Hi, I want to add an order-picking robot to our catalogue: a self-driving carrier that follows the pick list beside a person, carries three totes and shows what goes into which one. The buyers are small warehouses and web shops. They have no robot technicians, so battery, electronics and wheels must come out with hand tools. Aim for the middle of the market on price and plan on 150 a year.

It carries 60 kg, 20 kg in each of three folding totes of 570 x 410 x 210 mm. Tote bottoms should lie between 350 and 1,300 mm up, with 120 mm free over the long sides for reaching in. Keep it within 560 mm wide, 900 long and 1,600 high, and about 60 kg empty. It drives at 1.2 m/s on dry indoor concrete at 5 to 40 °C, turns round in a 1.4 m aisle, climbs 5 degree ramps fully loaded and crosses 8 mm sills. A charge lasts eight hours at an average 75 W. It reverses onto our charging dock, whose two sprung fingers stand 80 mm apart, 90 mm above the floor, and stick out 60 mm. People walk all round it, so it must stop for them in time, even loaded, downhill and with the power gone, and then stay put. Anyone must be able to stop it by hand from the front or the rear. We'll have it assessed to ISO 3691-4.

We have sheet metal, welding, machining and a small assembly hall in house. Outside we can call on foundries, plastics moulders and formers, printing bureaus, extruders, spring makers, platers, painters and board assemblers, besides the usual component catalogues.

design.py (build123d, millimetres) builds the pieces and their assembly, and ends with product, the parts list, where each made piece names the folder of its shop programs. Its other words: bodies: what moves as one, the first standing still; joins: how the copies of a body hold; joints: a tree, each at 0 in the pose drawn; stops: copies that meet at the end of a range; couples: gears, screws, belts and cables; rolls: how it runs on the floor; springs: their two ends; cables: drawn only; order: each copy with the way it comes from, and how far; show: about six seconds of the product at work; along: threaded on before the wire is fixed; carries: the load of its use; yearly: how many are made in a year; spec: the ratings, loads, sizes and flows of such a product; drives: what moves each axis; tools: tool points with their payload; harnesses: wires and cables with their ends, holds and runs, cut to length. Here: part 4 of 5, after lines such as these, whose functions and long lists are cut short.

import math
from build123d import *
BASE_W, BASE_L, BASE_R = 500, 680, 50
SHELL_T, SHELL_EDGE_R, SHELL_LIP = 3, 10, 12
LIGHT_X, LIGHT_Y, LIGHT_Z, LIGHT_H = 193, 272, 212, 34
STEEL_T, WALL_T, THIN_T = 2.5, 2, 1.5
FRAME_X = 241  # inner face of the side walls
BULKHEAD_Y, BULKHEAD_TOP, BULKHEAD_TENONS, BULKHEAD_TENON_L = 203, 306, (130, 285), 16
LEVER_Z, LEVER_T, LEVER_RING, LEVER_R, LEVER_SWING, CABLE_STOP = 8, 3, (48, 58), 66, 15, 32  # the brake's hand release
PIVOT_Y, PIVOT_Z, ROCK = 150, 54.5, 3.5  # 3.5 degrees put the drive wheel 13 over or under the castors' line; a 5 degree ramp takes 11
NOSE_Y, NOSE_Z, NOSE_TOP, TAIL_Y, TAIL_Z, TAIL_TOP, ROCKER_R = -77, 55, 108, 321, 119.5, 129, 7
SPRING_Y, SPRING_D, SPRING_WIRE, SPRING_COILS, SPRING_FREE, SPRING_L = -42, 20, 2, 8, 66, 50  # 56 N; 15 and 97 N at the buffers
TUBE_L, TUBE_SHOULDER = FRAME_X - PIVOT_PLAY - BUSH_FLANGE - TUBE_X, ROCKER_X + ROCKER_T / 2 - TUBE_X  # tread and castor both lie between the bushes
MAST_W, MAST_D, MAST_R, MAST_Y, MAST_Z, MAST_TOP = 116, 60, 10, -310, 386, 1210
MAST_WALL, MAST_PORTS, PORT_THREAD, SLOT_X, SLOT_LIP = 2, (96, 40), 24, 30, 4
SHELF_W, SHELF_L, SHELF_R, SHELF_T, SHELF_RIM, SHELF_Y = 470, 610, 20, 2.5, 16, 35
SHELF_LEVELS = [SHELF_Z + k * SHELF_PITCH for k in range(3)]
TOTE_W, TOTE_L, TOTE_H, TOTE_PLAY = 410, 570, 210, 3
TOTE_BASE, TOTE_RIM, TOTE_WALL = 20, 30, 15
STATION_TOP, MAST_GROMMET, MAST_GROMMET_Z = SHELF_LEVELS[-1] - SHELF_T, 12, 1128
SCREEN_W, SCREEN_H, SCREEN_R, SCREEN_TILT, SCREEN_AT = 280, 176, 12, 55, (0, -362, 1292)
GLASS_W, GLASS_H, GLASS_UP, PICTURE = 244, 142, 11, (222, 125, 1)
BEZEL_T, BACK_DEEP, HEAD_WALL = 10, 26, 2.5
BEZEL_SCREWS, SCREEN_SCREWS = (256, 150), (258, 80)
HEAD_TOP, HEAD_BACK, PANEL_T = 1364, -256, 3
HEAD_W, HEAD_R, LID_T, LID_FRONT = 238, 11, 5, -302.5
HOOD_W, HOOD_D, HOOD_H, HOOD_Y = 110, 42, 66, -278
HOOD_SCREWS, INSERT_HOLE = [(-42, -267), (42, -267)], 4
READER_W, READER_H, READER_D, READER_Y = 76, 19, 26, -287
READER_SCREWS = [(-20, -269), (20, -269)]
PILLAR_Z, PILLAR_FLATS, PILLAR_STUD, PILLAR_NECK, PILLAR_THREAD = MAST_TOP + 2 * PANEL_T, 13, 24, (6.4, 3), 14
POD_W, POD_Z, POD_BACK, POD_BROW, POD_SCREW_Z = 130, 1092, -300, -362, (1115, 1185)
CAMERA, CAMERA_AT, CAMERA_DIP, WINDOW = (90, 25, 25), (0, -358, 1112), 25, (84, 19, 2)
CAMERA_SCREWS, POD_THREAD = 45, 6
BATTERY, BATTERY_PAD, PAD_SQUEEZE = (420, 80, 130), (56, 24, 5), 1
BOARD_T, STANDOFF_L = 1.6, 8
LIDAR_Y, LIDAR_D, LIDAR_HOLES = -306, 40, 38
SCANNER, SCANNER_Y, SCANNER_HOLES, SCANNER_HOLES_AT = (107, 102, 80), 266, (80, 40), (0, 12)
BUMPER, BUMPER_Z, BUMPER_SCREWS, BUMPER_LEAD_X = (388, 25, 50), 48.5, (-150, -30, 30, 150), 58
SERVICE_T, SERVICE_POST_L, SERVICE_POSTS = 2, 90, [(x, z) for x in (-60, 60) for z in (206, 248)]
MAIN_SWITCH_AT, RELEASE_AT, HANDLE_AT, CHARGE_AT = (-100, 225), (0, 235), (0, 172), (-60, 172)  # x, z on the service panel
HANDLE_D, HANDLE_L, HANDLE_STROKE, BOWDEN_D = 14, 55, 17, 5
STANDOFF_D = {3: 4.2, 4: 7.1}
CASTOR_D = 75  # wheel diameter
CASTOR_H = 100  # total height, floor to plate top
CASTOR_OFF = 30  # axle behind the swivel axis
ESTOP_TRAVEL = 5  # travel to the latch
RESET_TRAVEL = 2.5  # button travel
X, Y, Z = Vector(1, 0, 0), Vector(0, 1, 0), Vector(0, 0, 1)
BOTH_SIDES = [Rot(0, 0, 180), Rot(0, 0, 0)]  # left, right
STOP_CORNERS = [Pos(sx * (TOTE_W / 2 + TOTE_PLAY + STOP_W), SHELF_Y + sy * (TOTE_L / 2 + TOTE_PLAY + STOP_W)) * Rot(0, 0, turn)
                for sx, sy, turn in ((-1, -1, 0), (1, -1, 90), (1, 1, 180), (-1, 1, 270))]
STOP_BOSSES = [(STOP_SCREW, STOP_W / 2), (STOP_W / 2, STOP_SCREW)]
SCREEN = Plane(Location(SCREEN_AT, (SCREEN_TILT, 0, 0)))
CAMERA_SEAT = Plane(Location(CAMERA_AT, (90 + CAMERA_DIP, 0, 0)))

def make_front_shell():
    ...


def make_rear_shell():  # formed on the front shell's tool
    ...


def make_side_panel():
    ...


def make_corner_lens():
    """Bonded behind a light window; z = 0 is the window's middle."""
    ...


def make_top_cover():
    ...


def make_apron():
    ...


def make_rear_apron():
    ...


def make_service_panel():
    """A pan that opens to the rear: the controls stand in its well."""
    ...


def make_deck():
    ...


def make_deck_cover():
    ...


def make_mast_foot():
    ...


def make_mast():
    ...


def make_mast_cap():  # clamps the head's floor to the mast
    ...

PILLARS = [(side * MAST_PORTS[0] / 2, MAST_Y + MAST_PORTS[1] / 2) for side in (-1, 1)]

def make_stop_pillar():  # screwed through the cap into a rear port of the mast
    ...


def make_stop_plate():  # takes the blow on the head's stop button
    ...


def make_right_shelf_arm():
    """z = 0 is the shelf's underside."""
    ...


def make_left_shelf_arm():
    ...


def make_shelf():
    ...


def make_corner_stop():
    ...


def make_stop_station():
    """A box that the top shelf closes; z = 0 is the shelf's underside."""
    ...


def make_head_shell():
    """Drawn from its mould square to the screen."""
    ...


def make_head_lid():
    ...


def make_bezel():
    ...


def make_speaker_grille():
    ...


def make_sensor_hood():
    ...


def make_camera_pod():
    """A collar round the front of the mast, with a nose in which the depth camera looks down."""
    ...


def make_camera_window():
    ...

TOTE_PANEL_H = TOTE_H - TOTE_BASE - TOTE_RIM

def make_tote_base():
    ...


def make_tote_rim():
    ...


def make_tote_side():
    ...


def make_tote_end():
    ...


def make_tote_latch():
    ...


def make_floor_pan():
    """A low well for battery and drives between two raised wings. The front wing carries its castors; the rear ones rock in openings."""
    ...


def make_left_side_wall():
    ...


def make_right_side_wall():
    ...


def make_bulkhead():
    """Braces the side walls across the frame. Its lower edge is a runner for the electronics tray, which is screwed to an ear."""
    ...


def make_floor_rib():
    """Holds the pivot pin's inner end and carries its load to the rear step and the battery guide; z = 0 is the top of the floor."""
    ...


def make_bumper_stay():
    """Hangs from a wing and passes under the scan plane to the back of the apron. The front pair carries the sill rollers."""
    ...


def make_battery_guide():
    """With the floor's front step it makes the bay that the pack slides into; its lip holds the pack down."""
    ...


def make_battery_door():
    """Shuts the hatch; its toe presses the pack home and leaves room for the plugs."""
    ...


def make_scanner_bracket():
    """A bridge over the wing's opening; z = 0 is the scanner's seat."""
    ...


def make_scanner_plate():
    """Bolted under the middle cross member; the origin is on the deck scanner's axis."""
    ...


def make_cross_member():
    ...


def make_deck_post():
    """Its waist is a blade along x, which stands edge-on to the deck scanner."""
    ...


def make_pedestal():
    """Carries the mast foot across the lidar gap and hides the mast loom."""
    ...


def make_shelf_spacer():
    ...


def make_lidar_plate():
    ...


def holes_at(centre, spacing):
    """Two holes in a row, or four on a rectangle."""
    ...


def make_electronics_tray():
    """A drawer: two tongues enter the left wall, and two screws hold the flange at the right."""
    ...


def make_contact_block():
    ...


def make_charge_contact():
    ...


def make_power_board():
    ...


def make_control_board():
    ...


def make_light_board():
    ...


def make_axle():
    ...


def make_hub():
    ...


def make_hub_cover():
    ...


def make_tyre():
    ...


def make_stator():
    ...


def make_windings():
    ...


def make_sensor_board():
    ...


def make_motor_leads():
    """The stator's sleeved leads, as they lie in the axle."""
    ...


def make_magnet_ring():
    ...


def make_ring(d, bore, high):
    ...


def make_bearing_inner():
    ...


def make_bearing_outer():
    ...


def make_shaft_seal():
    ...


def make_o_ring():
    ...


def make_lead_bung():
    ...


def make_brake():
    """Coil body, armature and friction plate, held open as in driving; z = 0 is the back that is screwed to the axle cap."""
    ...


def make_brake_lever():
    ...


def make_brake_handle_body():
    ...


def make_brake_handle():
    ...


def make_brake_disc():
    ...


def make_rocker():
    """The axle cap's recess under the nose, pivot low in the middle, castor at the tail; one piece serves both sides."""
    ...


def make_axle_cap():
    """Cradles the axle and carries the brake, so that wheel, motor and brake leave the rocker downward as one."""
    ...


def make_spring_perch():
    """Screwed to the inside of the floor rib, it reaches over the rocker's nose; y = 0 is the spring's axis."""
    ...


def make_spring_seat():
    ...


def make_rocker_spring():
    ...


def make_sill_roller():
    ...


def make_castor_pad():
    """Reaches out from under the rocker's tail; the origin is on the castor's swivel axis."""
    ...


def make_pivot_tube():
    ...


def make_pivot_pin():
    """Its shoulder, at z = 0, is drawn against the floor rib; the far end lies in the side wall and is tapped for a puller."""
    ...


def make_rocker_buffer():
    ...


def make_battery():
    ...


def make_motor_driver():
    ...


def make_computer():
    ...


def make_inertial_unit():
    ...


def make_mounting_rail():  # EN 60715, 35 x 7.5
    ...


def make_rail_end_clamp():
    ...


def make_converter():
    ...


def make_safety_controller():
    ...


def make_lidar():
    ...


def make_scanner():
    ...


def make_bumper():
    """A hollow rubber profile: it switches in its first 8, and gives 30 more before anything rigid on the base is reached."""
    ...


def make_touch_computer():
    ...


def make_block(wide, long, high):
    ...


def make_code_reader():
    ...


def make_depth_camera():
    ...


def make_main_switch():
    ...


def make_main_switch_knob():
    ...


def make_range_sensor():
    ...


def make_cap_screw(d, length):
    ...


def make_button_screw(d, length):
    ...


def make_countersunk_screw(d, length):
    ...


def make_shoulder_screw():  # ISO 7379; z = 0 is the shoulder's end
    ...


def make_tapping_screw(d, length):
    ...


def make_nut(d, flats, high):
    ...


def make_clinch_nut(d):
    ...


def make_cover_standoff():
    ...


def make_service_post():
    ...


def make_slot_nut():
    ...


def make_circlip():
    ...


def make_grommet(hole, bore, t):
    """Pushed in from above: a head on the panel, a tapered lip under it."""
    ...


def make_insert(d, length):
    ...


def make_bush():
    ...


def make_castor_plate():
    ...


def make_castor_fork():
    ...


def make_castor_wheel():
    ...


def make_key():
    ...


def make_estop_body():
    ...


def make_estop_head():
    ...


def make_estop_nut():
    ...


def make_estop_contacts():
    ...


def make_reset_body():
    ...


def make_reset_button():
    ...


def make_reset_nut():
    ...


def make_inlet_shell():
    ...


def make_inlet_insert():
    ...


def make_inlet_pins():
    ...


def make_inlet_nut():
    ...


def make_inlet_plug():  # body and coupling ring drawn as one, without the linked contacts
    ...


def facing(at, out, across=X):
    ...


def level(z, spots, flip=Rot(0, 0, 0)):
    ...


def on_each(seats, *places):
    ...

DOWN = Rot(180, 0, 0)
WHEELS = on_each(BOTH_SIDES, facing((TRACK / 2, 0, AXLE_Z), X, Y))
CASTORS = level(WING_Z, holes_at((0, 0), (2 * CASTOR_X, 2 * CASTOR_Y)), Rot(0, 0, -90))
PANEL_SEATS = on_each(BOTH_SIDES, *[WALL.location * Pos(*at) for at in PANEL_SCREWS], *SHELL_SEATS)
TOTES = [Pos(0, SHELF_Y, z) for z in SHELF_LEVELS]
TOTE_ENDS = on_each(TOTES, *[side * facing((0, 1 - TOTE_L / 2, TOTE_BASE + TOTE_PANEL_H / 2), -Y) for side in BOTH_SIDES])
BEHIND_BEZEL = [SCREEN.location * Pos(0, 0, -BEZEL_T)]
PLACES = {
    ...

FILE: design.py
    "Corner stop": on_each([Pos(0, 0, z) for z in SHELF_LEVELS], *STOP_CORNERS),
    "Corner stop screw": on_each(on_each([Pos(0, 0, z) for z in SHELF_LEVELS], *STOP_CORNERS), *level(-SHELF_T, STOP_BOSSES, DOWN)),
    "Depth camera": [CAMERA_SEAT.location],
    "Camera window": [CAMERA_SEAT.location * Pos(0, 0, CAMERA[2] / 2 + 4 - WINDOW[2])],
    "Camera screw": on_each([CAMERA_SEAT.location * Rot(90, 0, 0)], *level(CAMERA[1] / 2 + PANEL_T, holes_at((0, 0), CAMERA_SCREWS))),
    "Pod screw": [facing((side * (POD_W / 2 - 3), MAST_Y, z), side * X, Y) for side in (-1, 1) for z in POD_SCREW_Z],
    "Head lid": [Pos(0, 0, HEAD_TOP - LID_T)],
    "Head insert": level(HEAD_TOP, HOOD_SCREWS + READER_SCREWS),
    "Aerial": level(HEAD_TOP - LID_T, [(x, -277) for x in (-100, -62)], Rot(0, 0, 90)),
    "Code reader": [Pos(0, READER_Y, HEAD_TOP)],
    "Reader screw": level(HEAD_TOP + 2, READER_SCREWS),
    "Sensor hood": [Pos(0, HOOD_Y, HEAD_TOP)],
    "Hood screw": level(HEAD_TOP + 4, HOOD_SCREWS),
    **dict.fromkeys(("Bezel", "Touch computer"), [SCREEN.location]),
    "Display": [SCREEN.location * Pos(0, GLASS_UP)],
    "Speaker grille": [SCREEN.location * Pos(0, -SCREEN_H / 2, -SHELL_T)],
    "Speaker": on_each(BEHIND_BEZEL, Pos(0, 14 - SCREEN_H / 2)),
    "Bezel insert": on_each(BEHIND_BEZEL, *level(0, holes_at((0, 0), BEZEL_SCREWS) + holes_at((0, 0), SCREEN_SCREWS), DOWN)),
    "Screen screw": on_each(BEHIND_BEZEL, *level(-2, holes_at((0, 0), SCREEN_SCREWS), DOWN)),
    "Bezel screw": on_each(BEHIND_BEZEL, *level(BEZEL_T - BACK_DEEP, holes_at((0, 0), BEZEL_SCREWS), DOWN)),
    "Rear shell": BOTH_SIDES[:1],
    "Side panel": BOTH_SIDES,
    "Corner lens": on_each(BOTH_SIDES, Pos(0, 0, LIGHT_Z), Pos(0, 0, LIGHT_Z) * Rot(0, 180, 0)),
    "Panel screw": on_each(PANEL_SEATS, Pos(0, 0, BASE_W / 2 - FRAME_X)),
    "Tote base": TOTES,
    "Tote rim": on_each(TOTES, Pos(0, 0, TOTE_H - TOTE_RIM)),
    "Tote end": TOTE_ENDS,
    "Tote side": on_each(TOTES, *[side * facing((TOTE_W / 2 - 1, 0, TOTE_BASE + TOTE_PANEL_H / 2), X, Y) for side in BOTH_SIDES]),
    "Tote latch": on_each(TOTE_ENDS, *level(-6, holes_at((0, 44), 184))),
}


def placed(name, piece):
    return [place * piece for place in PLACES[name]]


if __name__ == "__main__":
    assembly = Compound(children=[
        make_floor_pan(),  # Floor pan-1
        *placed("Left side wall", make_left_side_wall()),  # Left side wall
        make_right_side_wall(),  # Right side wall-1
        *placed("Bulkhead", make_bulkhead()),  # Bulkhead
        make_battery_guide(),  # Battery guide-1
        *placed("Floor rib", make_floor_rib()),  # Floor rib
        *placed("Perch nut", make_clinch_nut(5)),  # Perch nut
        *placed("Bumper stay", make_bumper_stay()),  # Bumper stay
        *placed("Sill roller", make_sill_roller()),  # Sill roller
        *placed("Roller screw", make_shoulder_screw()),  # Roller screw
        *placed("Roller nut", make_nut(6, 10, 7)),  # Roller nut
        *placed("Hatch nut", make_clinch_nut(4)),  # Hatch nut
        *placed("End nut", make_clinch_nut(5)),  # End nut
        *placed("Wall nut", make_clinch_nut(6)),  # Wall nut
        *placed("Panel standoff", make_ring(STANDOFF_D[4], 4, 6)),  # Panel standoff
        *placed("Light standoff", make_ring(STANDOFF_D[3], 3, STANDOFF_L)),  # Light standoff
        *placed("Castor plate", make_castor_plate()),  # Castor plate
        *placed("Castor fork", make_castor_fork()),  # Castor fork
        *placed("Castor wheel", make_castor_wheel()),  # Castor wheel
        *placed("Castor bolt", make_cap_screw(8, 16)),  # Castor bolt
        *placed("Rear castor bolt", make_cap_screw(8, 20)),  # Rear castor bolt
        *placed("Castor nut", make_nut(8, 13, 9.2)),  # Castor nut
        *placed("Axle", make_axle()),  # Axle
        *placed("Stator key", make_key()),  # Stator key
        *placed("Stator", make_stator()),  # Stator
        *placed("Stator windings", make_windings()),  # Stator windings
        *placed("Stator sensor board", make_sensor_board()),  # Stator sensor board
        *placed("Stator leads", make_motor_leads()),  # Stator leads
        *placed("Stator circlip", make_circlip()),  # Stator circlip
        *placed("Lead bung", make_lead_bung()),  # Lead bung
        *placed("Magnet ring", make_magnet_ring()),  # Magnet ring
        *placed("Encoder ring", make_ring(56, 44, 2)),  # Encoder ring
        *placed("Hub", make_hub()),  # Hub
        *placed("Tyre", make_tyre()),  # Tyre
        *placed("Hub cover", make_hub_cover()),  # Hub cover
        *placed("Bearing inner ring", make_bearing_inner()),  # Bearing inner ring
        *placed("Bearing outer ring", make_bearing_outer()),  # Bearing outer ring
        *placed("Shaft seal", make_shaft_seal()),  # Shaft seal
        *placed("Hub O-ring", make_o_ring()),  # Hub O-ring
        *placed("Hub screw", make_cap_screw(4, 12)),  # Hub screw
        *placed("Brake", make_brake()),  # Brake
        *placed("Brake disc", make_brake_disc()),  # Brake disc
        *placed("Brake lever", make_brake_lever()),  # Brake lever
        *placed("Brake screw", make_cap_screw(4, 40)),  # Brake screw
        *placed("Rocker", make_rocker()),  # Rocker
        *placed("Pivot tube", make_pivot_tube()),  # Pivot tube
        *placed("Pivot bush", make_bush()),  # Pivot bush
        *placed("Axle cap", make_axle_cap()),  # Axle cap
        *placed("Axle cap screw", make_cap_screw(8, 45)),  # Axle cap screw
        *placed("Castor pad", make_castor_pad()),  # Castor pad
        *placed("Castor pad screw", make_cap_screw(8, 25)),  # Castor pad screw
        *placed("Pivot pin", make_pivot_pin()),  # Pivot pin
        *placed("Pivot washer", make_ring(18, 6.4, 1.6)),  # Pivot washer
        *placed("Pivot screw", make_cap_screw(6, 16)),  # Pivot screw
        *placed("Rocker buffer", make_rocker_buffer()),  # Rocker buffer
        *placed("Spring seat", make_spring_seat()),  # Spring seat
        *placed("Rocker spring", make_rocker_spring()),  # Rocker spring
        *placed("Spring perch", make_spring_perch()),  # Spring perch
        *placed("Perch screw", make_cap_screw(5, 10)),  # Perch screw
        *placed("Scanner bracket", make_scanner_bracket()),  # Scanner bracket
        *placed("Bracket nut", make_clinch_nut(5)),  # Bracket nut
        *placed("Bracket screw", make_button_screw(5, 8)),  # Bracket screw
        make_battery_door(),  # Battery door-1
        *placed("Hatch screw", make_button_screw(4, 6)),  # Hatch screw
        *placed("Battery", make_battery()),  # Battery
        *placed("Battery pad", make_block(*BATTERY_PAD)),  # Battery pad
        *placed("Wing grommet", make_grommet(20, 14, STEEL_T)),  # Wing grommet
        *placed("Low scanner", make_scanner()),  # Low scanner
        *placed("Deck scanner", make_scanner()),  # Deck scanner
        *placed("Scanner plate", make_scanner_plate()),  # Scanner plate
        *placed("Scanner plate bolt", make_cap_screw(8, 16)),  # Scanner plate bolt
        *placed("Scanner plate nut", make_nut(8, 13, 9.2)),  # Scanner plate nut
        *placed("Scanner screw", make_button_screw(5, 10)),  # Scanner screw
        make_apron(),  # Apron-1
        *placed("Bumper", make_bumper()),  # Bumper
        *placed("Bumper screw", make_button_screw(4, 10)),  # Bumper screw
        *placed("Rear apron", make_rear_apron()),  # Rear apron
        *placed("Apron screw", make_button_screw(5, 10)),  # Apron screw
        make_service_panel(),  # Service panel-1
        *placed("Service post", make_service_post()),  # Service post
        *placed("Service post screw", make_button_screw(5, 10)),  # Service post screw
        *placed("Service panel screw", make_button_screw(5, 10)),  # Service panel screw
        *placed("Contact block nut", make_clinch_nut(4)),  # Contact block nut
        *placed("Contact block", make_contact_block()),  # Contact block
        *placed("Contact block screw", make_button_screw(4, 16)),  # Contact block screw
        *placed("Charge contact", make_charge_contact()),  # Charge contact
        *placed("Contact screw", make_countersunk_screw(4, 25)),  # Contact screw
        *placed("Contact nut", make_nut(4, 7, 3.2)),  # Contact nut
        *placed("Contact lock nut", make_nut(4, 7, 3.2)),  # Contact lock nut
        *placed("Terminal nut", make_nut(4, 7, 3.2)),  # Terminal nut
        *placed("Main switch", make_main_switch()),  # Main switch
        *placed("Main switch knob", make_main_switch_knob()),  # Main switch knob
        *placed("Main switch nut", make_nut(22, 27, 5)),  # Main switch nut
        *placed("Stud nut", make_nut(6, 10, 5.2)),  # Stud nut
        *placed("Stop button body", make_estop_body()),  # Stop button body
        *placed("Stop button head", make_estop_head()),  # Stop button head
        *placed("Stop button nut", make_estop_nut()),  # Stop button nut
        *placed("Stop button contacts", make_estop_contacts()),  # Stop button contacts
        *placed("Reset button body", make_reset_body()),  # Reset button body
        *placed("Reset button", make_reset_button()),  # Reset button
        *placed("Reset button nut", make_reset_nut()),  # Reset button nut
        *placed("Stop station", make_stop_station()),  # Stop station
        *placed("Station insert", make_insert(4, 6)),  # Station insert
        *placed("Station screw", make_countersunk_screw(4, 8)),  # Station screw
        *placed("Brake handle body", make_brake_handle_body()),  # Brake handle body
        *placed("Brake handle", make_brake_handle()),  # Brake handle
        *placed("Brake handle nut", make_nut(HANDLE_D, 19, 4)),  # Brake handle nut
        *placed("Release button body", make_reset_body()),  # Release button body
        *placed("Release button", make_reset_button()),  # Release button
        *placed("Release button nut", make_reset_nut()),  # Release button nut
        *placed("Charge socket", make_inlet_shell()),  # Charge socket
        *placed("Charge socket insert", make_inlet_insert()),  # Charge socket insert
        *placed("Charge socket pins", make_inlet_pins()),  # Charge socket pins
        *placed("Charge socket nut", make_inlet_nut()),  # Charge socket nut
        *placed("Link plug", make_inlet_plug()),  # Link plug
        *placed("Range sensor", make_range_sensor()),  # Range sensor
        *placed("Range sensor nut", make_nut(18, 22, 4)),  # Range sensor nut
        *placed("Light board", make_light_board()),  # Light board
        *placed("Light board screw", make_button_screw(3, 6)),  # Light board screw
        *placed("Electronics tray", make_electronics_tray()),  # Electronics tray
        *placed("Tray nut", make_clinch_nut(5)),  # Tray nut
        *placed("Tray screw", make_button_screw(5, 8)),  # Tray screw
        *placed("Unit nut", make_clinch_nut(4)),  # Unit nut
        *placed("Unit screw", make_button_screw(4, 8)),  # Unit screw
        *placed("Board standoff", make_ring(STANDOFF_D[3], 3, STANDOFF_L)),  # Board standoff
        *placed("Board screw", make_button_screw(3, 6)),  # Board screw
        *placed("Power board", make_power_board()),  # Power board
        *placed("Control board", make_control_board()),  # Control board
        *placed("Motor driver", make_motor_driver()),  # Motor driver
        *placed("Computer", make_computer()),  # Computer
        *placed("Inertial unit", make_inertial_unit()),  # Inertial unit
        *placed("Mounting rail", make_mounting_rail()),  # Mounting rail
        *placed("Rail screw", make_button_screw(4, 6)),  # Rail screw
        *placed("Converter", make_converter()),  # Converter
        *placed("Safety controller", make_safety_controller()),  # Safety controller
        *placed("Rail end clamp", make_rail_end_clamp()),  # Rail end clamp
        *placed("Cross member", make_cross_member()),  # Cross member
        *placed("Cover nut", make_clinch_nut(4)),  # Cover nut
        *placed("Cross member screw", make_cap_screw(6, 10)),  # Cross member screw
        *placed("Deck post", make_deck_post()),  # Deck post
        *placed("Post screw", make_cap_screw(8, 20)),  # Post screw
        *placed("Pedestal", make_pedestal()),  # Pedestal
        *placed("Lidar plate", make_lidar_plate()),  # Lidar plate
        *placed("Lidar", make_lidar()),  # Lidar
        *placed("Lidar screw", make_cap_screw(3, 8)),  # Lidar screw
        *placed("Cover standoff", make_cover_standoff()),  # Cover standoff
        *placed("Top cover", make_top_cover()),  # Top cover
        *placed("Cover screw", make_button_screw(4, 10)),  # Cover screw
        *placed("Deck", make_deck()),  # Deck
        *placed("Deck cover", make_deck_cover()),  # Deck cover
        *placed("Deck screw", make_cap_screw(8, 20)),  # Deck screw
        make_mast_foot(),  # Mast foot-1
        *placed("Foot screw", make_cap_screw(8, 20)),  # Foot screw
        *placed("Pedestal screw", make_cap_screw(8, 40)),  # Pedestal screw
        *placed("Mast", make_mast()),  # Mast
        *placed("Lower mast screw", make_countersunk_screw(8, 30)),  # Lower mast screw
        *placed("Mast cap", make_mast_cap()),  # Mast cap
        *placed("Upper mast screw", make_cap_screw(8, 25)),  # Upper mast screw
        *placed("Stop pillar", make_stop_pillar()),  # Stop pillar
        *placed("Stop plate", make_stop_plate()),  # Stop plate
        *placed("Stop plate screw", make_countersunk_screw(5, 16)),  # Stop plate screw
        *placed("Mast grommet", make_grommet(MAST_GROMMET, 8, MAST_WALL)),  # Mast grommet
        *placed("Slot nut", make_slot_nut()),  # Slot nut
        *placed("Arm washer", make_ring(18, 6.4, 1.6)),  # Arm washer
        *placed("Arm bolt", make_cap_screw(6, 14)),  # Arm bolt
        *placed("Left shelf arm", make_left_shelf_arm()),  # Left shelf arm
        *placed("Right shelf arm", make_right_shelf_arm()),  # Right shelf arm
        *placed("Arm nut", make_clinch_nut(4)),  # Arm nut
        *placed("Shelf", make_shelf()),  # Shelf
        *placed("Shelf screw", make_countersunk_screw(4, 10)),  # Shelf screw
        *placed("Shelf spacer", make_shelf_spacer()),  # Shelf spacer
        *placed("Spacer screw", make_countersunk_screw(4, 30)),  # Spacer screw
        *placed("Corner stop", make_corner_stop()),  # Corner stop
        *placed("Corner stop screw", make_tapping_screw(2.9, 9.5)),  # Corner stop screw
        make_camera_pod(),  # Camera pod-1
        *placed("Depth camera", make_depth_camera()),  # Depth camera
        *placed("Camera window", make_camera_window()),  # Camera window
        *placed("Camera screw", make_cap_screw(3, 8)),  # Camera screw
        *placed("Pod screw", make_button_screw(4, 10)),  # Pod screw
        make_head_shell(),  # Head shell-1
        *placed("Head lid", make_head_lid()),  # Head lid
        *placed("Head insert", make_insert(3, 4)),  # Head insert
        *placed("Aerial", make_block(30, 6, 0.8)),  # Aerial
        *placed("Code reader", make_code_reader()),  # Code reader
        *placed("Reader screw", make_button_screw(3, 6)),  # Reader screw
        *placed("Sensor hood", make_sensor_hood()),  # Sensor hood
        *placed("Hood screw", make_cap_screw(3, 8)),  # Hood screw
        *placed("Bezel", make_bezel()),  # Bezel
        *placed("Touch computer", make_touch_computer()),  # Touch computer
        *placed("Display", make_block(*PICTURE)),  # Display
        *placed("Speaker grille", make_speaker_grille()),  # Speaker grille
        *placed("Speaker", make_block(70, 17, 10)),  # Speaker
        *placed("Bezel insert", make_insert(4, 6)),  # Bezel insert
        *placed("Screen screw", make_button_screw(4, 8)),  # Screen screw
        *placed("Bezel screw", make_button_screw(4, 22)),  # Bezel screw
        make_front_shell(),  # Front shell-1
        *placed("Rear shell", make_rear_shell()),  # Rear shell
        *placed("Side panel", make_side_panel()),  # Side panel
        *placed("Corner lens", make_corner_lens()),  # Corner lens
        *placed("Panel screw", make_button_screw(4, 8)),  # Panel screw
        *placed("Tote base", make_tote_base()),  # Tote base
        *placed("Tote rim", make_tote_rim()),  # Tote rim
        *placed("Tote end", make_tote_end()),  # Tote end
        *placed("Tote side", make_tote_side()),  # Tote side
        *placed("Tote latch", make_tote_latch()),  # Tote latch
    ])


# ================================================================ Pieces
CASTOR = "swivel castor, top plate 77 x 67, 75 x 25 polyurethane, 75 kg"
MOTOR = "frameless outer-rotor brushless motor 132 x 28, 24 V 200 W, 6 N m, 15 N m peak, Hall sensors and two independent RS-422 encoder readers"
BRAKE = "slim spring-applied brake 8 N m, 24 V 18 W, 96 x 30, disc with a 38 square bore, self-returning hand release lever whose switch breaks the coil circuit"
HANDLE = "turn-to-lock T-handle with twin Bowden cables, M14 panel mount"
LARGE_WASHER = "large washer ISO 7093, 6.4 x 18 x 1.6"
ISOLATOR = "battery main switch 48 V 50 A, 22 mm panel mount, M6 studs"
STOP_BUTTON = "emergency stop button 22 mm, 40 mm head, twist release, 2 NC"
PUSH_BUTTON = "panel push button 16 mm, momentary, flush, 3 A"
INLET = "GX aviation connector, 20 mm panel socket, 4 pins, 250 V, 10 A"
TOUCH = "open-frame touch computer 10.1 inch with Wi-Fi, 12 V 10 W"
TOTE = "folding tote 570 x 410 x 210, polypropylene"


def made(material, finish):
    return {"material": material, "finish": finish}


def unit(name, material, finish, grams, **more):
    return {"bought": name, "material": material, "finish": finish, "grams": grams, **more}


def thread(d, pitch, start, end, male=False, at=(0, 0)):
    return {"male": male, "d": d, "pitch": pitch, "from": [*at, start], "to": [*at, end]}


def tapped(d, spots, start, end):
    return [thread(d, {3: 0.5, 4: 0.7, 5: 0.8}[d], start, end, at=at) for at in spots]


def scanner_unit():
    return unit("safety laser scanner 107 x 102 x 80, 275 degrees, 24 V 4 W, 3 m protective range at 70 mm resolution, four switched fields, two OSSD outputs, Ethernet data",
                "aluminium", "#26262c plastic", 670, threads=tapped(5, holes_at(SCANNER_HOLES_AT, SCANNER_HOLES), 0, 9))


PIECES = {
    "Floor pan": made("structural steel S355", "black paint"),
    "Left side wall": made("structural steel S355", "black paint"),
    "Right side wall": made("structural steel S355", "black paint"),
    "Bulkhead": made("mild steel S235", "black paint"),
    "Battery guide": made("mild steel S235", "black paint"),
    "Floor rib": made("structural steel S355", "black paint"),
    "Perch nut": {"bought": "CLINCH M5"},
    "Bumper stay": made("structural steel S355", "black paint"),
    "Sill roller": unit("solid wheel 50 x 18, bore 8, plain bearing, polyurethane tread, 60 kg", "pa6", "black plastic", 40),
    "Roller screw": unit("shoulder screw 8 x 20, M6, ISO 7379, 12.9", "alloy steel", "blackened steel", 15, threads=[thread(6, 1, -2.6, -11, True)]),
    "Roller nut": {"bought": "ISO7040 M6"},
    "Hatch nut": {"bought": "CLINCH M4"},
    "End nut": {"bought": "CLINCH M5"},
    "Wall nut": {"bought": "CLINCH M6"},
    "Panel standoff": {"bought": "STANDOFF M4x6"},
    "Light standoff": {"bought": "STANDOFF M3x8"},
    "Castor plate": unit(CASTOR, "zinc steel", "zinc steel", 153),
    "Castor fork": unit(CASTOR, "zinc steel", "zinc steel", 194),
    "Castor wheel": unit(CASTOR, "rubber", "dark grey plastic", 87),
    "Castor bolt": {"bought": "ISO4762 M8x16"},
    "Rear castor bolt": {"bought": "ISO4762 M8x20"},
    "Castor nut": {"bought": "ISO7040 M8"},
    "Axle": made("alloy steel 42CrMo4", "blackened steel"),
    "Stator key": unit("parallel key DIN6885 A 6 x 6 x 14, steel C45", "steel C45", "steel", 4),
    "Stator": unit(MOTOR, "laminated silicon steel", "steel", 830),
    "Stator windings": unit(MOTOR, "copper, potted", "copper", 380),
    "Stator sensor board": unit(MOTOR, "glass-epoxy board", "green plastic", 25),
    "Stator leads": unit(MOTOR, "silicone", "black rubber", 8),
    "Stator circlip": unit("shaft circlip DIN 471 22 x 1.2, groove 21 x 1.3", "spring steel", "blackened steel", 1.5, flexible=True),
    "Lead bung": unit("rubber sleeve grommet for a 9 mm hole, 7.5 mm cable", "rubber", "black rubber", 1, flexible=True),
    "Magnet ring": unit(MOTOR, "steel ring with neodymium magnets", "nickel", 520),
    "Encoder ring": unit("magnetic encoder ring 56 x 44 x 2, axial track, 4096 steps", "hard ferrite", "black ferrite", 8),
    "Hub": made("aluminium 6061-T6", "aluminium"),
    "Tyre": made("TPU", "black rubber"),
    "Hub cover": made("aluminium 6061-T6", "aluminium"),
    "Bearing inner ring": {"bought": "BEARING 6203"},
    "Bearing outer ring": {"bought": "BEARING 6203"},
    "Shaft seal": unit("rotary shaft seal 17 x 30 x 7, type A, nbr", "rubber", "black rubber", 7.4),
    "Hub O-ring": {"bought": "ORING 129.3x1.5"},
    "Hub screw": {"bought": "ISO4762 M4x12"},
    "Brake": unit(BRAKE, "mild steel S235", "zinc steel", 1020),
    "Brake disc": unit(BRAKE, "friction lining on a steel core", "black linings", 60),
    "Brake lever": unit(BRAKE, "mild steel S235", "zinc steel", 28),
    "Brake screw": {"bought": "ISO4762 M4x40"},
    "Rocker": made("aluminium 6061-T6", "aluminium"),
    "Pivot tube": made("aluminium 6061-T6", "aluminium"),
    "Pivot bush": unit("flanged plain bush 12 x 14 x 15, flange 20, plastic", "filled pa6 with solid lubricant", "dark grey plastic", 1.1),
    "Axle cap": made("aluminium 6061-T6", "aluminium"),
    "Axle cap screw": {"bought": "ISO4762 M8x45"},
    "Castor pad": made("aluminium 6061-T6", "aluminium"),
    "Castor pad screw": {"bought": "ISO4762 M8x25"},
    "Pivot pin": made("hardened shaft steel", "steel"),
    "Pivot washer": unit(LARGE_WASHER, "mild steel", "zinc steel", 2.8),
    "Pivot screw": {"bought": "ISO4762 M6x16"},
    "Rocker buffer": unit("push-in rubber buffer 16 x 7 for a 6 mm hole, NBR 70 Shore", "rubber", "black rubber", 2),
    "Spring seat": made("acetal (POM)", "black plastic"),
    "Rocker spring": made("spring steel", "steel"),
    "Spring perch": made("aluminium 5052-H32", "aluminium"),
    "Perch screw": {"bought": "ISO4762 M5x10"},
    "Scanner bracket": made("aluminium 5052-H32", "aluminium"),
    "Bracket nut": {"bought": "CLINCH M5"},
    "Bracket screw": {"bought": "ISO7380 M5x8"},
    "Battery door": made("mild steel S235", "zinc steel"),
    "Hatch screw": {"bought": "ISO7380 M4x6"},
    "Battery": unit("LiFePO4 battery pack 25.6 V 25 Ah, with protection board, thermistor, 30 A fuse, charge port with 10 A fuse, and CAN with a 120 ohm terminator",
                    "ABS", "#2a6fc0 plastic", 6200),
    "Battery pad": unit("self-adhesive cellular rubber pad 56 x 24 x 5", "foam", "black rubber", 2),
    "Wing grommet": unit("push-in rubber grommet for a 20 mm hole, 2.5 mm panel", "rubber", "black rubber", 2, flexible=True),
    "Low scanner": scanner_unit(),
    "Deck scanner": scanner_unit(),
    "Scanner plate": made("aluminium 5052-H32", "aluminium"),
    "Scanner plate bolt": {"bought": "ISO4762 M8x16"},
    "Scanner plate nut": {"bought": "ISO7040 M8"},
    "Scanner screw": {"bought": "ISO7380 M5x10"},
    "Apron": made("aluminium 5052-H32", "black paint"),
    "Bumper": unit("safety edge 25 x 50 x 388 on carrier rail, 8k2 end resistor", "rubber", "black rubber", 300, threads=tapped(4, [(x, 0) for x in BUMPER_SCREWS], 0, 8)),
    "Bumper screw": {"bought": "ISO7380 M4x10"},
    "Apron screw": {"bought": "ISO7380 M5x10", "finish": "blackened steel"},
    "Rear apron": made("aluminium 5052-H32", "black paint"),
    "Service panel": made("aluminium 5052-H32", "black paint"),
    "Service post": unit("hexagon standoff M5 x 90, 10 across flats, tapped both ends, aluminium", "aluminium", "aluminium", 20,
                         threads=[thread(5, 0.8, 0, 12), thread(5, 0.8, SERVICE_POST_L, SERVICE_POST_L - 12)]),
    "Service post screw": {"bought": "ISO7380 M5x10"},
    "Service panel screw": {"bought": "ISO7380 M5x10"},
    "Contact block nut": {"bought": "CLINCH M4"},
    "Contact block": made("acetal (POM)", "black plastic"),
    "Contact block screw": {"bought": "ISO7380 M4x16"},
    "Charge contact": made("copper", "nickel"),
    "Contact screw": {"bought": "ISO10642 M4x25"},
    "Contact nut": {"bought": "ISO4032 M4"},
    "Contact lock nut": {"bought": "ISO4032 M4"},
    "Terminal nut": {"bought": "ISO4032 M4"},
    "Main switch": unit(ISOLATOR, "pa6", "black plastic", 85, threads=[thread(22, 1.5, 0, 11, True), *[thread(6, 1, -33, -44, True, at) for at in holes_at((0, 0), 24)]]),
    "Main switch knob": unit(ISOLATOR, "pa6", "red plastic", 9),
    "Main switch nut": unit("panel nut M22 x 1.5", "pa6", "black plastic", 3, threads=[thread(22, 1.5, 0, 5)]),
    "Stud nut": {"bought": "ISO4032 M6"},
    "Stop button body": unit(STOP_BUTTON, "pa6", "grey plastic", 14, threads=[thread(22, 1.5, -13, -0.5, True)]),
    "Stop button head": unit(STOP_BUTTON, "pa6", "#a0181c plastic", 14),
    "Stop button nut": unit(STOP_BUTTON, "pa6", "grey plastic", 4, threads=[thread(22, 1.5, -8, -2)]),
    "Stop button contacts": unit(STOP_BUTTON, "pa6", "grey plastic", 28),
    "Reset button body": unit(PUSH_BUTTON, "stainless steel 304", "stainless steel", 13.7, threads=[thread(16, 1, 0, -15, True)]),
    "Reset button": unit(PUSH_BUTTON, "stainless steel 304", "stainless steel", 2.3),
    "Reset button nut": unit(PUSH_BUTTON, "nickel brass", "nickel", 2.4, threads=[thread(16, 1, -2, -5)]),
    "Stop station": made("PA12", "yellow paint"),
    "Station insert": {"bought": "INSERT M4x6"},
    "Station screw": {"bought": "ISO10642 M4x8"},
    "Brake handle body": unit(HANDLE, "zinc steel", "zinc steel", 60, threads=[thread(HANDLE_D, 1, 0, -15, True)]),
    "Brake handle": unit(HANDLE, "zinc steel", "black plastic", 25),
    "Brake handle nut": unit(HANDLE, "zinc steel", "zinc steel", 5, threads=[thread(HANDLE_D, 1, 0, 4)]),
    "Release button body": unit(PUSH_BUTTON, "stainless steel 304", "stainless steel", 13.7, threads=[thread(16, 1, 0, -15, True)]),
    "Release button": unit(PUSH_BUTTON, "stainless steel 304", "stainless steel", 2.3),
    "Release button nut": unit(PUSH_BUTTON, "nickel brass", "nickel", 2.4, threads=[thread(16, 1, -2, -5)]),
    "Charge socket": unit(INLET, "zinc alloy, nickel plated", "nickel", 14.9, threads=[thread(20, 1, 0, 13, True)]),
    "Charge socket insert": unit(INLET, "phenolic", "black plastic", 2.4),
    "Charge socket pins": unit(INLET, "brass, silver plated", "brass", 1.54),
    "Charge socket nut": unit(INLET, "brass, nickel plated", "nickel", 2.4, threads=[thread(20, 1, 2, 4)]),
    "Link plug": unit("GX aviation plug, 20 mm, 4 pins, closed back, pins 3 and 4 linked, on a lanyard", "zinc alloy, nickel plated", "nickel", 25, threads=[thread(20, 1, 5, 13)]),
    "Range sensor": unit("ultrasonic range sensor M18, 24 V 0.5 W, 0 to 10 V output", "PBT", "black plastic", 25, threads=[thread(18, 1, 0, -32, True)]),
    "Range sensor nut": unit("panel nut M18 x 1", "pa6", "black plastic", 2, threads=[thread(18, 1, 0, 4)]),
    "Light board": made("FR4", "white plastic"),
    "Light board screw": {"bought": "ISO7380 M3x6"},
    "Electronics tray": made("aluminium 5052-H32", "aluminium"),
    "Tray nut": {"bought": "CLINCH M5"},
    "Tray screw": {"bought": "ISO7380 M5x8"},
    "Unit nut": {"bought": "CLINCH M4"},
    "Unit screw": {"bought": "ISO7380 M4x8"},
    "Board standoff": {"bought": "STANDOFF M3x8"},
    "Board screw": {"bought": "ISO7380 M3x6"},
    "Power board": made("FR4", "green plastic"),
    "Control board": made("FR4", "green plastic"),
    "Motor driver": unit("dual brushless servo driver 18 to 60 V, 2 x 15 A, 30 A peak, isolated CAN, two-channel safe torque off, quick-stop input, brake and encoder outputs",
                         "aluminium", "dark grey paint", 450),
    "Computer": unit("fanless industrial computer 9 to 36 V, 20 W", "aluminium", "grey paint", 850),
    "Inertial unit": unit("six-axis inertial unit 5 V 0.2 W, serial", "aluminium", "orange paint", 30),
    "Mounting rail": unit("top-hat rail EN 60715 35 x 7.5, 158 long", "zinc steel", "zinc steel", 50),
    "Rail screw": {"bought": "ISO7380 M4x6"},
    "Converter": unit("DC-DC converter, 9 to 36 V in, 24 V 2.5 A out, rail mount", "pa6", "light grey plastic", 216),
    "Safety controller": unit("programmable two-channel safety controller 24 V 5 W, speed monitor for two axes with two encoders each, 2 A outputs, rail mount", "pa6", "yellow plastic", 420),
    "Rail end clamp": unit("spring end clamp for 35 mm top-hat rail, 6 wide", "pa6", "grey plastic", 6),
    "Cross member": made("structural steel S355", "zinc steel"),
    "Cover nut": {"bought": "CLINCH M4"},
    "Cross member screw": {"bought": "ISO4762 M6x10"},
    "Deck post": made("aluminium 6061-T6", "black anodised aluminium"),
    "Post screw": {"bought": "ISO4762 M8x20"},
    "Pedestal": made("aluminium 6061-T6", "black anodised aluminium"),
    "Lidar plate": made("mild steel S235", "zinc steel"),
    "Lidar": unit("time-of-flight lidar 905 nm, 25 m, USB 5 V 2 W", "PC", "black plastic", 120, threads=tapped(3, holes_at((0, 0), (LIDAR_HOLES, LIDAR_HOLES)), 0, 9)),
    "Lidar screw": {"bought": "ISO4762 M3x8"},
    "Cover standoff": unit("male-female hexagon standoff M4 x 25 + 6, 7 across flats, brass", "brass", "nickel", 8, threads=[thread(4, 0.7, 0, -6, True), thread(4, 0.7, 25, 15)]),
    "Top cover": made("ABS", "black plastic"),
    "Cover screw": {"bought": "ISO7380 M4x10", "finish": "blackened steel"},
    "Deck": made("aluminium 6061-T6", "aluminium"),
    "Deck cover": made("ABS", "black plastic"),
    "Deck screw": {"bought": "ISO4762 M8x20"},
    "Mast foot": made("aluminium 6061-T6", "aluminium"),
    "Foot screw": {"bought": "ISO4762 M8x20"},
    "Pedestal screw": {"bought": "ISO4762 M8x40"},
    "Mast": {**made("aluminium 6063-T6", "white paint"),
             "threads": [thread(8, 1.25, MAST_TOP - MAST_Z, MAST_TOP - MAST_Z - PORT_THREAD, at=(x, y - MAST_Y)) for x, y in PILLARS]},
    "Lower mast screw": {"bought": "ISO10642 M8x30"},
    "Mast cap": made("aluminium 5052-H32", "aluminium"),
    "Upper mast screw": {"bought": "ISO4762 M8x25"},
    "Stop pillar": {**made("aluminium 6061-T6", "aluminium"), "threads": [thread(8, 1.25, -PILLAR_NECK[1], -PILLAR_STUD, True)]},
    "Stop plate": made("aluminium 6061-T6", "aluminium"),
    "Stop plate screw": {"bought": "ISO10642 M5x16"},
    "Mast grommet": unit("rubber grommet for a 12 mm hole, 12 x 8, 2 mm panel", "rubber", "black rubber", 1, flexible=True),
    "Slot nut": unit("T-slot nut for profile, slot 8, M6, steel", "mild steel", "zinc steel", 13, threads=[thread(6, 1, 1.2, -6.4)]),
    "Arm washer": unit(LARGE_WASHER, "mild steel", "zinc steel", 2.8),
    "Arm bolt": {"bought": "ISO4762 M6x14"},
    "Left shelf arm": made("structural steel S355", "dark grey paint"),
    "Right shelf arm": made("structural steel S355", "dark grey paint"),
    "Arm nut": {"bought": "CLINCH M4"},
    "Shelf": made("aluminium 5052-H32", "light grey paint"),
    "Shelf screw": {"bought": "ISO10642 M4x10"},
    "Shelf spacer": made("aluminium 6061-T6", "black anodised aluminium"),
    "Spacer screw": {"bought": "ISO10642 M4x30"},
    "Corner stop": made("ABS", "white plastic"),
    "Corner stop screw": {"bought": "TAPPING 2.9x9.5"},
    "Camera pod": made("PA12", "light grey paint"),
    "Depth camera": unit("stereo depth camera 90 x 25 x 25, USB 5 V 2 W", "aluminium", "aluminium", 72, threads=[{"male": False, "d": 3, "pitch": 0.5, "from": [x, -CAMERA[1] / 2, 0], "to": [x, 7 - CAMERA[1] / 2, 0]} for x, _ in holes_at((0, 0), CAMERA_SCREWS)]),
    "Camera window": made("acrylic", "black plastic"),
    "Camera screw": {"bought": "ISO4762 M3x8"},
    "Pod screw": {"bought": "ISO7380 M4x10"},
    "Head shell": made("ABS", "white plastic"),
    "Head lid": made("ABS", "white plastic"),
    "Head insert": {"bought": "INSERT M3x4"},
    "Aerial": unit("self-adhesive Wi-Fi aerial 2.4 and 5 GHz with U.FL lead", "PET", "black plastic", 1),
    "Code reader": unit("2D code reader 5 V 1 W, USB", "PC", "#4a5060 plastic", 35),
    "Reader screw": {"bought": "ISO7380 M3x6"},
    "Sensor hood": made("PA12", "white paint"),
    "Hood screw": {"bought": "ISO4762 M3x8"},
    "Bezel": made("PA12", "white paint"),
    "Touch computer": unit(TOUCH, "glass", "#20242e plastic", 620),
    "Display": unit(TOUCH, "glass", "#d8e6ff plastic", 60),
    "Speaker grille": made("ABS", "black plastic"),
    "Speaker": unit("boxed loudspeaker 70 x 17 x 10, 8 ohm 2 W, with adhesive gasket", "ABS", "black plastic", 14),
    "Bezel insert": {"bought": "INSERT M4x6"},
    "Screen screw": {"bought": "ISO7380 M4x8"},
    "Bezel screw": {"bought": "ISO7380 M4x22"},
    "Front shell": made("ABS", "white plastic"),
    "Rear shell": made("ABS", "white plastic"),
    "Side panel": made("ABS", "white plastic"),
    "Corner lens": made("PC", "#30f0e8 plastic"),
    "Panel screw": {"bought": "ISO7380 M4x8"},
    "Tote base": unit(TOTE, "PP", "#0a1450 plastic", 480),
    "Tote rim": unit(TOTE, "PP", "#101216 plastic", 220),
    "Tote end": unit(TOTE, "PP", "#0a1e96 plastic", 110),
    "Tote side": unit(TOTE, "PP", "#4c4e56 plastic", 160),
    "Tote latch": unit(TOTE, "PP", "#9094b8 plastic", 4),
}
for name, piece in PIECES.items():
    if "bought" not in piece:
        piece["folder"] = name.lower().replace(" ", "_")


def every(*names):
    return [f"{name}-{k + 1}" for name in names for k in range(len(PLACES.get(name, [0])))]


def share(k, of, *names):
    """The k-th of several equal shares of each piece's copies."""
    return [copy for name in names for copy in every(name)[k * len(every(name)) // of:(k + 1) * len(every(name)) // of]]


def place_of(copy):
    name, _, number = copy.rpartition("-")
    return PLACES[name][int(number) - 1]


def point_on(copy, at):
    return [round(v, 3) for v in Plane(place_of(copy)).from_local_coords(tuple(at))]


def way_on(copy, way):
    return [round(v, 4) for v in Plane(place_of(copy)).from_local_coords(tuple(way)) - place_of(copy).position]


def joined(name, to, how):
    """Joins to each copy of another piece, or of several others, its share of the copies of a piece."""
    hosts = every(to) if isinstance(to, str) else every(*to)
    return [[copy, host, how] for k, host in enumerate(hosts) for copy in share(k, len(hosts), name)]


# ================================================================ Bodies and joints
SIDES = ("left", "right")
CORNERS = ("front left", "rear left", "front right", "rear right")
TOTE_PARTS = ("Tote base", "Tote rim", "Tote end", "Tote side", "Tote latch")
WALLS = ("Left side wall", "Right side wall")
BODIES, JOINTS, STOPS, SPRINGS, COUPLES, CABLES = {"chassis": ["Floor pan-1"]}, [], [], [], [], []

for k, side in enumerate(SIDES):
    BODIES[f"{side} carriage"] = share(k, 2, "Rocker", "Pivot tube", "Pivot bush", "Castor pad", "Castor pad screw", "Rear castor bolt", "Brake", "Brake screw", "Axle cap",
                                       "Axle cap screw", "Axle", "Stator key", "Stator", "Stator windings", "Stator sensor board", "Stator leads", "Stator circlip", "Lead bung",
                                       "Bearing inner ring") + share(2 * k + 1, 4, "Castor plate", "Castor nut") + share(2 * k, 4, "Spring seat")
    BODIES[f"{side} wheel"] = share(k, 2, "Hub", "Tyre", "Magnet ring", "Hub cover", "Hub screw", "Hub O-ring", "Shaft seal", "Encoder ring", "Bearing outer ring", "Brake disc")
    JOINTS += [{"name": f"{side} suspension", "type": "hinge", "on": "chassis", "moves": f"{side} carriage", "at": point_on(f"Pivot tube-{k + 1}", (0, 0, TUBE_L / 2)), "axis": [1, 0, 0],
                "range": [-ROCK, ROCK]},  # the drive wheel goes up over a sill, down into a dip
               {"name": f"{side} wheel", "type": "hinge", "on": f"{side} carriage", "moves": f"{side} wheel", "at": list(WHEELS[k].position), "axis": [1, 0, 0]}]
    STOPS += [{"joint": f"{side} suspension", "at": end, "between": [f"Rocker-{k + 1}", f"Rocker buffer-{2 * k + n}"]} for n, end in ((1, ROCK), (2, -ROCK))]
    spring, lever = f"Rocker spring-{k + 1}", f"Brake lever-{k + 1}"
    SPRINGS.append({"copy": spring, "from": [f"{side} carriage", point_on(spring, (0, 0, 0))], "to": ["chassis", point_on(spring, (0, 0, SPRING_L))]})
    BODIES[f"{side} sill roller"], BODIES[f"{side} brake lever"] = share(k, 2, "Sill roller"), [lever]
    JOINTS += [{"name": f"{side} sill roller", "type": "hinge", "on": "chassis", "moves": f"{side} sill roller", "at": point_on(f"Sill roller-{k + 1}", (0, 0, 0)), "axis": [1, 0, 0]},
               {"name": f"{side} brake lever", "type": "hinge", "on": f"{side} carriage", "moves": f"{side} brake lever", "at": point_on(lever, (0, 0, LEVER_Z + LEVER_T / 2)),
                "axis": [-1, 0, 0], "range": [0, LEVER_SWING]}]
    COUPLES.append({"follows": f"{side} brake lever", "drive": "brake handle", "ratio": LEVER_SWING / HANDLE_STROKE, "cable": True})
    eye = Vector(point_on(lever, (0, LEVER_R, LEVER_Z + LEVER_T / 2)))
    CABLES.append({"d": BOWDEN_D, "finish": "black plastic",
                   "through": [["brake handle", point_on("Brake handle-1", (0, 0, 10 - HANDLE_L)), list(-Y)],
                               ["chassis", point_on("Brake handle body-1", ((0.5 - k) * (BOWDEN_D + 1), 0, -HANDLE_L)), list(-Y)],
                               ["chassis", [(k - 0.5) * (BOWDEN_D + 1), BULKHEAD_Y, HANDLE_AT[1]], list(-Y)],
                               [f"{side} carriage", list(eye + Y * CABLE_STOP), list(-Y)], [f"{side} brake lever", list(eye), list(-Y)]]})
BODIES["brake handle"] = ["Brake handle-1"]
JOINTS.append({"name": "brake handle", "type": "slide", "on": "chassis", "moves": "brake handle", "at": point_on("Brake handle-1", (0, 0, 0)), "axis": [0, 1, 0],
               "range": [0, HANDLE_STROKE], "holds_by": ["Brake handle-1", "Brake handle body-1"]})  # pulled out, a quarter turn locks it
CABLES.append({"d": 1.5, "finish": "black plastic", "through": [["chassis", point_on("Link plug-1", (0, 9, 24)), list(Z)], ["chassis", point_on("Service panel screw-1", (0, -4, 1)), list(Z)]]})
for k, (corner, carrier) in enumerate(zip(CORNERS, ("chassis", "left carriage", "chassis", "right carriage"))):
    BODIES[f"{corner} fork"], BODIES[f"{corner} castor wheel"] = share(k, 4, "Castor fork"), share(k, 4, "Castor wheel")
    JOINTS += [{"name": f"{corner} swivel", "type": "hinge", "on": carrier, "moves": f"{corner} fork", "at": list(CASTORS[k].position), "axis": [0, 0, 1]},
               {"name": f"{corner} castor", "type": "hinge", "on": f"{corner} fork", "moves": f"{corner} castor wheel", "at": point_on(f"Castor wheel-{k + 1}", (-CASTOR_OFF, 0, CASTOR_D / 2 - CASTOR_H)), "axis": [1, 0, 0]}]
for name, copy, stroke in (("head stop button", "Stop button head-1", ESTOP_TRAVEL), ("rear stop button", "Stop button head-2", ESTOP_TRAVEL),
                           ("reset button", "Reset button-1", RESET_TRAVEL), ("brake release button", "Release button-1", RESET_TRAVEL)):
    BODIES[name] = [copy]
    JOINTS.append({"name": name, "type": "slide", "on": "chassis", "moves": name, "at": point_on(copy, (0, 0, 0)), "axis": way_on(copy, -Z),
                   "range": [0, stroke]})  # the stop buttons also latch, and are twisted to let go
BODIES["main switch knob"] = ["Main switch knob-1"]
JOINTS.append({"name": "main switch", "type": "hinge", "on": "chassis", "moves": "main switch knob", "at": point_on("Main switch-1", (0, 0, 0)), "axis": [0, 1, 0], "range": [0, 90],
               "holds_by": ["Main switch knob-1", "Main switch-1"]})
BODIES["top tote"] = share(2, 3, *TOTE_PARTS)
JOINTS.append({"name": "top tote", "type": "slide", "on": "chassis", "moves": "top tote", "at": list(TOTES[2].position), "axis": [0, 0, 1], "range": [0, 200], "loose": True})

JOINS = [
    # MIG stitches, located by the tenons
    *[[copy, "Floor pan-1", "weld"] for copy in every(*WALLS, "Floor rib", "Battery guide", "Bulkhead", "Bumper stay")],
    *[[bulkhead, wall, "weld"] for bulkhead in every("Bulkhead") for wall in every(*WALLS)], *joined("Floor rib", "Battery guide", "weld"),
    # Self-clinching nuts and standoffs: the sheet flows into a groove in the shank, which is drawn plain
    *joined("Bracket nut", "Floor pan", "press"), *joined("End nut", "Floor pan", "press"), *joined("Perch nut", "Floor rib", "press"),
    *joined("Wall nut", WALLS, "press"), *joined("Panel standoff", WALLS, "press"), *joined("Light standoff", WALLS, "press"),
    *joined("Hatch nut", "Left side wall", "press"), *joined("Tray nut", "Bulkhead", "press"),
    *joined("Unit nut", "Electronics tray", "press"), *joined("Board standoff", "Electronics tray", "press"),
    *joined("Cover nut", "Cross member", "press"), *joined("Contact block nut", "Rear apron", "press"),
    *[[nut, f"{side} shelf arm-{tier}", "press"] for k, (tier, side) in enumerate(((1, "Right"), (1, "Left"), (2, "Right"), (2, "Left"))) for nut in share(k, 4, "Arm nut")],
    *joined("Head insert", "Head lid", "press"), *joined("Bezel insert", "Bezel", "press"), *joined("Station insert", "Stop station", "press"),  # knurled and melted in
    *joined("Tyre", "Hub", "overmould"), *joined("Magnet ring", "Hub", "glue"), *joined("Encoder ring", "Hub cover", "glue"),
    # The turning rings are also set in retaining compound, which holds them when the aluminium is warm
    *[[f"Bearing outer ring-{2 * k + n}", f"{seat}-{k + 1}", "press"] for k in range(2) for n, seat in ((1, "Hub"), (2, "Hub cover"))],
    *joined("Shaft seal", "Hub cover", "press"), *joined("Pivot bush", "Pivot tube", "press"),  # sold oversize for their bores, drawn as fitted
    *joined("Lead bung", "Axle", "press"), *joined("Pivot tube", "Rocker", "press"), *joined("Rocker buffer", "Floor pan", "snap"),
    *[[f"Spring seat-{2 * k + n}", f"{seat}-{k + 1}", "press"] for k in range(2) for n, seat in ((1, "Rocker"), (2, "Spring perch"))],
    *joined("Charge socket insert", "Charge socket", "press"), *joined("Charge socket pins", "Charge socket insert", "press"),  # sold as one
    *joined("Battery pad", ("Right side wall", "Battery door"), "glue"),
    *joined("Converter", "Mounting rail", "snap"), *joined("Safety controller", "Mounting rail", "snap"), *joined("Rail end clamp", "Mounting rail", "clamp"),
    ["Deck cover-1", "Deck-1", "glue"], ["Camera window-1", "Camera pod-1", "glue"], ["Speaker grille-1", "Bezel-1", "glue"], ["Speaker-1", "Bezel-1", "glue"],
    ["Head lid-1", "Head shell-1", "glue"], *joined("Aerial", "Head lid", "glue"),
    *[[lens, shell, "glue"] for k, shell in enumerate(("Rear shell-1", "Front shell-1")) for lens in share(k, 2, "Corner lens")],
    ["Tote base-1", "Shelf-1", "rests"], ["Tote base-2", "Shelf-2", "rests"],  # lifted over their stops and drawn out sideways or to the rear
]


# ================================================================ Order of assembly
# Machine screws without a lock nut have a DIN 267-28 locking patch. The axle caps' screws take 10 N m; the deck screws 15 N m, with a fork key on the post's blade; the upper mast screws and stop pillars, which clamp plastic, 4 N m.
# Service, with the robot on its wheels: the battery slides out behind the left side panel, and the electronics tray behind the right one.
# The looms that leave the tray are tied to the frame only, and are unplugged through the walls. Low scanner and lidar lie behind the front shell.
def put(copies, way=None, travel=60, **more):
    step = {"put": [copies] if isinstance(copies, str) else copies, **more}
    return step if way is None else {**step, "from": list(way), "travel": travel}


def drive_in(copies, travel=30, way=Z):
    """Steps for pieces that come in along their own axes: one step for each direction."""
    steps = {}
    for copy in copies:
        steps.setdefault(tuple(way_on(copy, way)), []).append(copy)
    return [put(some, out, travel) for out, some in steps.items()]


def group(name, *steps):
    return {"group": name, "steps": list(steps)}


def suspension_steps(k):
    side, mine, inward = SIDES[k], lambda *names: share(k, 2, *names), X * (1 - 2 * k)
    return [
        group(f"{side} rocker", put(mine("Rocker")), put(mine("Pivot tube"), -inward, 40), *drive_in(mine("Pivot bush"), 20), put(mine("Spring seat")[0], Z, 15),
              put(mine("Castor pad"), -Z, 80), *drive_in(mine("Castor pad screw"), 45)),
        put(f"@{side} rocker", path=[[0, 0, 56], [0, -(NOSE_Y + TAIL_Y) / 2, 0], [0, 0, 120], list(inward * 35), [0, 0, 150]]),
        *drive_in(mine("Pivot pin"), 150), *drive_in(mine("Pivot washer")), *drive_in(mine("Pivot screw")),
        put(mine("Rocker spring"), Z), group(f"{side} perch", put(mine("Spring perch")), put(mine("Spring seat")[1], -Z, 15)), put(f"@{side} perch", Z, 280), *drive_in(mine("Perch screw")),
    ]


def wheel_unit_steps(k):
    side, mine, inward = SIDES[k], lambda *names: share(k, 2, *names), X * (1 - 2 * k)
    bearing = lambda n: [mine("Bearing inner ring")[n], mine("Bearing outer ring")[n]]
    return [
        group(f"{side} stator", put(mine("Axle")), put(mine("Stator key"), Z, 15), put(mine("Stator", "Stator windings", "Stator sensor board"), inward, 110),
              put(mine("Stator circlip"), inward, 85), put(mine("Stator leads"), in_place="threaded"), put(mine("Lead bung"), inward, 25)),
        group(f"{side} hub cover", put(mine("Hub cover")), put(mine("Shaft seal"), -inward, 35), put(bearing(1), -inward, 30),
              put(mine("Encoder ring"), -inward, 15), put(mine("Hub O-ring"), -inward, 15)),
        group(f"{side} hub motor", put(mine("Hub")), put(mine("Tyre"), in_place="poured"),  # injection moulded onto the hub
              put(mine("Magnet ring"), inward, 50), put(bearing(0), inward, 65),
              put(f"@{side} stator", inward, 70), put(f"@{side} hub cover", inward, 85), put(mine("Hub screw"), inward, 20)),
        group(f"{side} wheel unit", put(mine("Axle cap")), put(mine("Brake", "Brake disc", "Brake lever"), -inward, 40), *drive_in(mine("Brake screw"), 50),
              put(f"@{side} hub motor", -inward, 110)),
        put(f"@{side} wheel unit", path=[list(inward * -4), [0, 0, -145]]), *drive_in(mine("Axle cap screw"), 60),
    ]


SCREEN_OUT = way_on("Bezel-1", Z)
# Mast and head are built, wired and tested on the bench: the loom is drawn through the bare extrusion, and each unit is plugged before it is screwed on.
MAST_STEPS = [
    put("Mast-1"), put("Mast grommet-1", Y, 15), put("Mast foot-1", -Z), *drive_in(every("Lower mast screw"), 40), put("Deck-1", Z, 840), *drive_in(every("Foot screw")), put("Deck cover-1", Z, 840),
    *[put(share(k, 4, "Slot nut"), Z, 530) for k in (1, 0, 3, 2)],
    group("camera pod", put("Camera pod-1"), *drive_in(["Camera window-1"]), *drive_in(["Depth camera-1"], 90, -Z), *drive_in(every("Camera screw"))),
    put("@camera pod", -Y), *drive_in(every("Pod screw")),
    put("Head shell-1", Z), put("Mast cap-1", path=[[0, 0, 15], [0, -6, 0], [0, 0, 150]]), *drive_in(every("Upper mast screw"), 170),
    *drive_in(every("Stop pillar"), 180), put("Stop plate-1", Z), *drive_in(every("Stop plate screw")),
    group("lid", put("Head lid-1"), *drive_in(every("Head insert")), put(every("Aerial"), -Z)), put("@lid", Z), put(["Stop button body-1", "Stop button head-1"], Z),
    *[put(f"Stop button {part}-1", path=[off, [0, -140, 0]]) for part, off in (("nut", [0, 0, -12]), ("contacts", [-3, -3, -6]))],
    put("Code reader-1", Z), *drive_in(every("Reader screw")), put("Sensor hood-1", Z), *drive_in(every("Hood screw"), 40),
    group("screen", put("Bezel-1"), *drive_in(every("Bezel insert")), put("Speaker grille-1", SCREEN_OUT), *drive_in(["Speaker-1"], 30, -Z),
          *drive_in(["Touch computer-1", "Display-1"], 30, -Z), *drive_in(every("Screen screw"))),
    put("@screen", SCREEN_OUT), *drive_in(every("Bezel screw"), 24),
]
ORDER = [
    put("Floor pan-1"), *drive_in(every("Bracket nut", "End nut"), 10), put("Battery guide-1", Z, 110), put(every("Bumper stay"), -Z, 80),
    *[step for k in range(2) for step in (group(f"rib {k + 1}", put(f"Floor rib-{k + 1}"), *drive_in(share(k, 2, "Perch nut"), 10)), put(f"@rib {k + 1}", Z, 140))],
    *[step for k in range(2) for step in (group(f"bulkhead {k + 1}", put(f"Bulkhead-{k + 1}"), *drive_in([f"Tray nut-{k + 1}"], 10)), put(f"@bulkhead {k + 1}", Z, 80))],
    group("left wall", put("Left side wall-1"), *drive_in(share(0, 2, "Wall nut") + every("Hatch nut"), 10), *drive_in(share(0, 2, "Panel standoff", "Light standoff"), 12, -Z)),
    group("right wall", put("Right side wall-1"), *drive_in(share(1, 2, "Wall nut"), 10), *drive_in(share(1, 2, "Panel standoff", "Light standoff"), 12, -Z)),
    put("@left wall", -X, 90), put("@right wall", X, 90),
    *drive_in(every("Wing grommet", "Rocker buffer"), 15), put("Battery pad-1", path=[[-40, 0, 0], [0, 0, 280]]),
    *suspension_steps(0), *suspension_steps(1),
    put(every("Sill roller"), -Z), *drive_in(every("Roller screw"), 35), *drive_in(every("Roller nut"), 15),
    *[put(share(k, 4, "Castor plate", "Castor fork", "Castor wheel"), -Z, 80) for k in range(4)],
    *drive_in(every("Castor bolt", "Rear castor bolt")), *[put(every("Castor nut")[k::2], path=[[0, 0, -12], [way, 0, 0], [0, 0, -90]]) for k, way in enumerate((-15, 15))],
    group("low scanner", put("Scanner bracket-1"), put("Low scanner-1", -Z), *drive_in(share(0, 2, "Scanner screw"))), put("@low scanner", Z, 280), *drive_in(every("Bracket screw")),
    group("apron", put("Apron-1"), put("Bumper-1", -Y), *drive_in(share(0, 2, "Bumper screw"))),
    group("rear apron", put("Rear apron-1"), *drive_in(every("Contact block nut"), 10), put("Contact block-1", Y), *drive_in(every("Contact block screw")), put(every("Charge contact"), Y),
          *[step for name in ("Contact screw", "Contact nut", "Contact lock nut", "Terminal nut") for step in drive_in(every(name))],
          put("Bumper-2", Y), *drive_in(share(1, 2, "Bumper screw"))),
    put("@apron", -Y), put("@rear apron", Y), *drive_in(every("Apron screw")),
    group("service panel", put("Service panel-1"), put("Main switch-1", -Y), put(every("Charge socket", "Charge socket insert", "Charge socket pins"), -Y),
          put(["Main switch nut-1", "Charge socket nut-1"], Y), put("Main switch knob-1", Y), *drive_in(every("Stud nut")),
          put(["Brake handle body-1", "Brake handle-1"], Y), put(["Release button body-1", "Release button-1"], Y), put("Link plug-1", Y),
          put(every("Range sensor"), Y), put(every("Brake handle nut", "Release button nut", "Range sensor nut"), -Y),
          put(every("Service post"), -Y), *drive_in(every("Service panel screw"), 50)),
    put("@service panel", Y, 140), *drive_in(every("Service post screw")),
    *drive_in(every("Light board")), *drive_in(every("Light board screw")),
    group("electronics", put("Electronics tray-1"), *drive_in(every("Unit nut"), 10), *drive_in(every("Board standoff"), 15, -Z),
          put("Mounting rail-1", Z), *drive_in(every("Rail screw")),
          put("Converter-1", Z), put("Safety controller-1", Z), *[put(f"Rail end clamp-{k}", path=[[way, 0, 0], [0, 0, 100]]) for k, way in ((1, -10), (2, 10))],
          put(every("Motor driver", "Computer", "Inertial unit", "Power board", "Control board"), Z), *drive_in(every("Unit screw", "Board screw"))),
    put("@electronics", X, 500), *drive_in(every("Tray screw")),
    group("lidar", put("Lidar plate-1"), put("Lidar-1", Z), *drive_in(every("Lidar screw"))),
    group("cross member 1", put("Cross member-1"), *drive_in(share(0, 3, "Cover nut"), 10), put("Pedestal-1", Z), put("@lidar", -Z, 80),
          *drive_in(share(0, 3, "Post screw", "Cover standoff"))),
    group("deck scanner", put("Scanner plate-1"), put("Deck scanner-1", Z), *drive_in(share(1, 2, "Scanner screw"))),
    *[group(f"cross member {k + 1}", put(f"Cross member-{k + 1}"), *drive_in(share(k, 3, "Cover nut"), 10), put(share(k - 1, 2, "Deck post"), Z),
            *drive_in(share(k, 3, "Post screw", "Cover standoff")), *more)
      for k, more in ((1, [put("@deck scanner", -Z, 100), *drive_in(every("Scanner plate bolt", "Scanner plate nut"))]), (2, []))],
    *[put(f"@cross member {k}", Z) for k in (1, 2, 3)], *drive_in(every("Cross member screw")),
    put("Top cover-1", Z, 70), *drive_in(every("Cover screw")),
    group("mast", *MAST_STEPS), put("@mast", Z), *drive_in(every("Deck screw", "Pedestal screw"), 50),
    *[step for k, arm in enumerate(("Right shelf arm-1", "Left shelf arm-1", "Right shelf arm-2", "Left shelf arm-2"))
      for step in (group(f"arm {k + 1}", put(arm), *drive_in(share(k, 4, "Arm nut"), 10)), put(f"@arm {k + 1}", Y))],
    *drive_in(every("Arm washer")), *drive_in(every("Arm bolt")), put(every("Shelf spacer"), Z),
    *[step for k in range(3) for step in (group(f"shelf {k + 1}", put(f"Shelf-{k + 1}"), put(share(k, 3, "Corner stop"), Z), *drive_in(share(k, 3, "Corner stop screw"))),
                                          put(f"@shelf {k + 1}", path=[[0, 0, 20], [0, 640, 0]]))],
    *drive_in(every("Spacer screw", "Shelf screw"), 35),
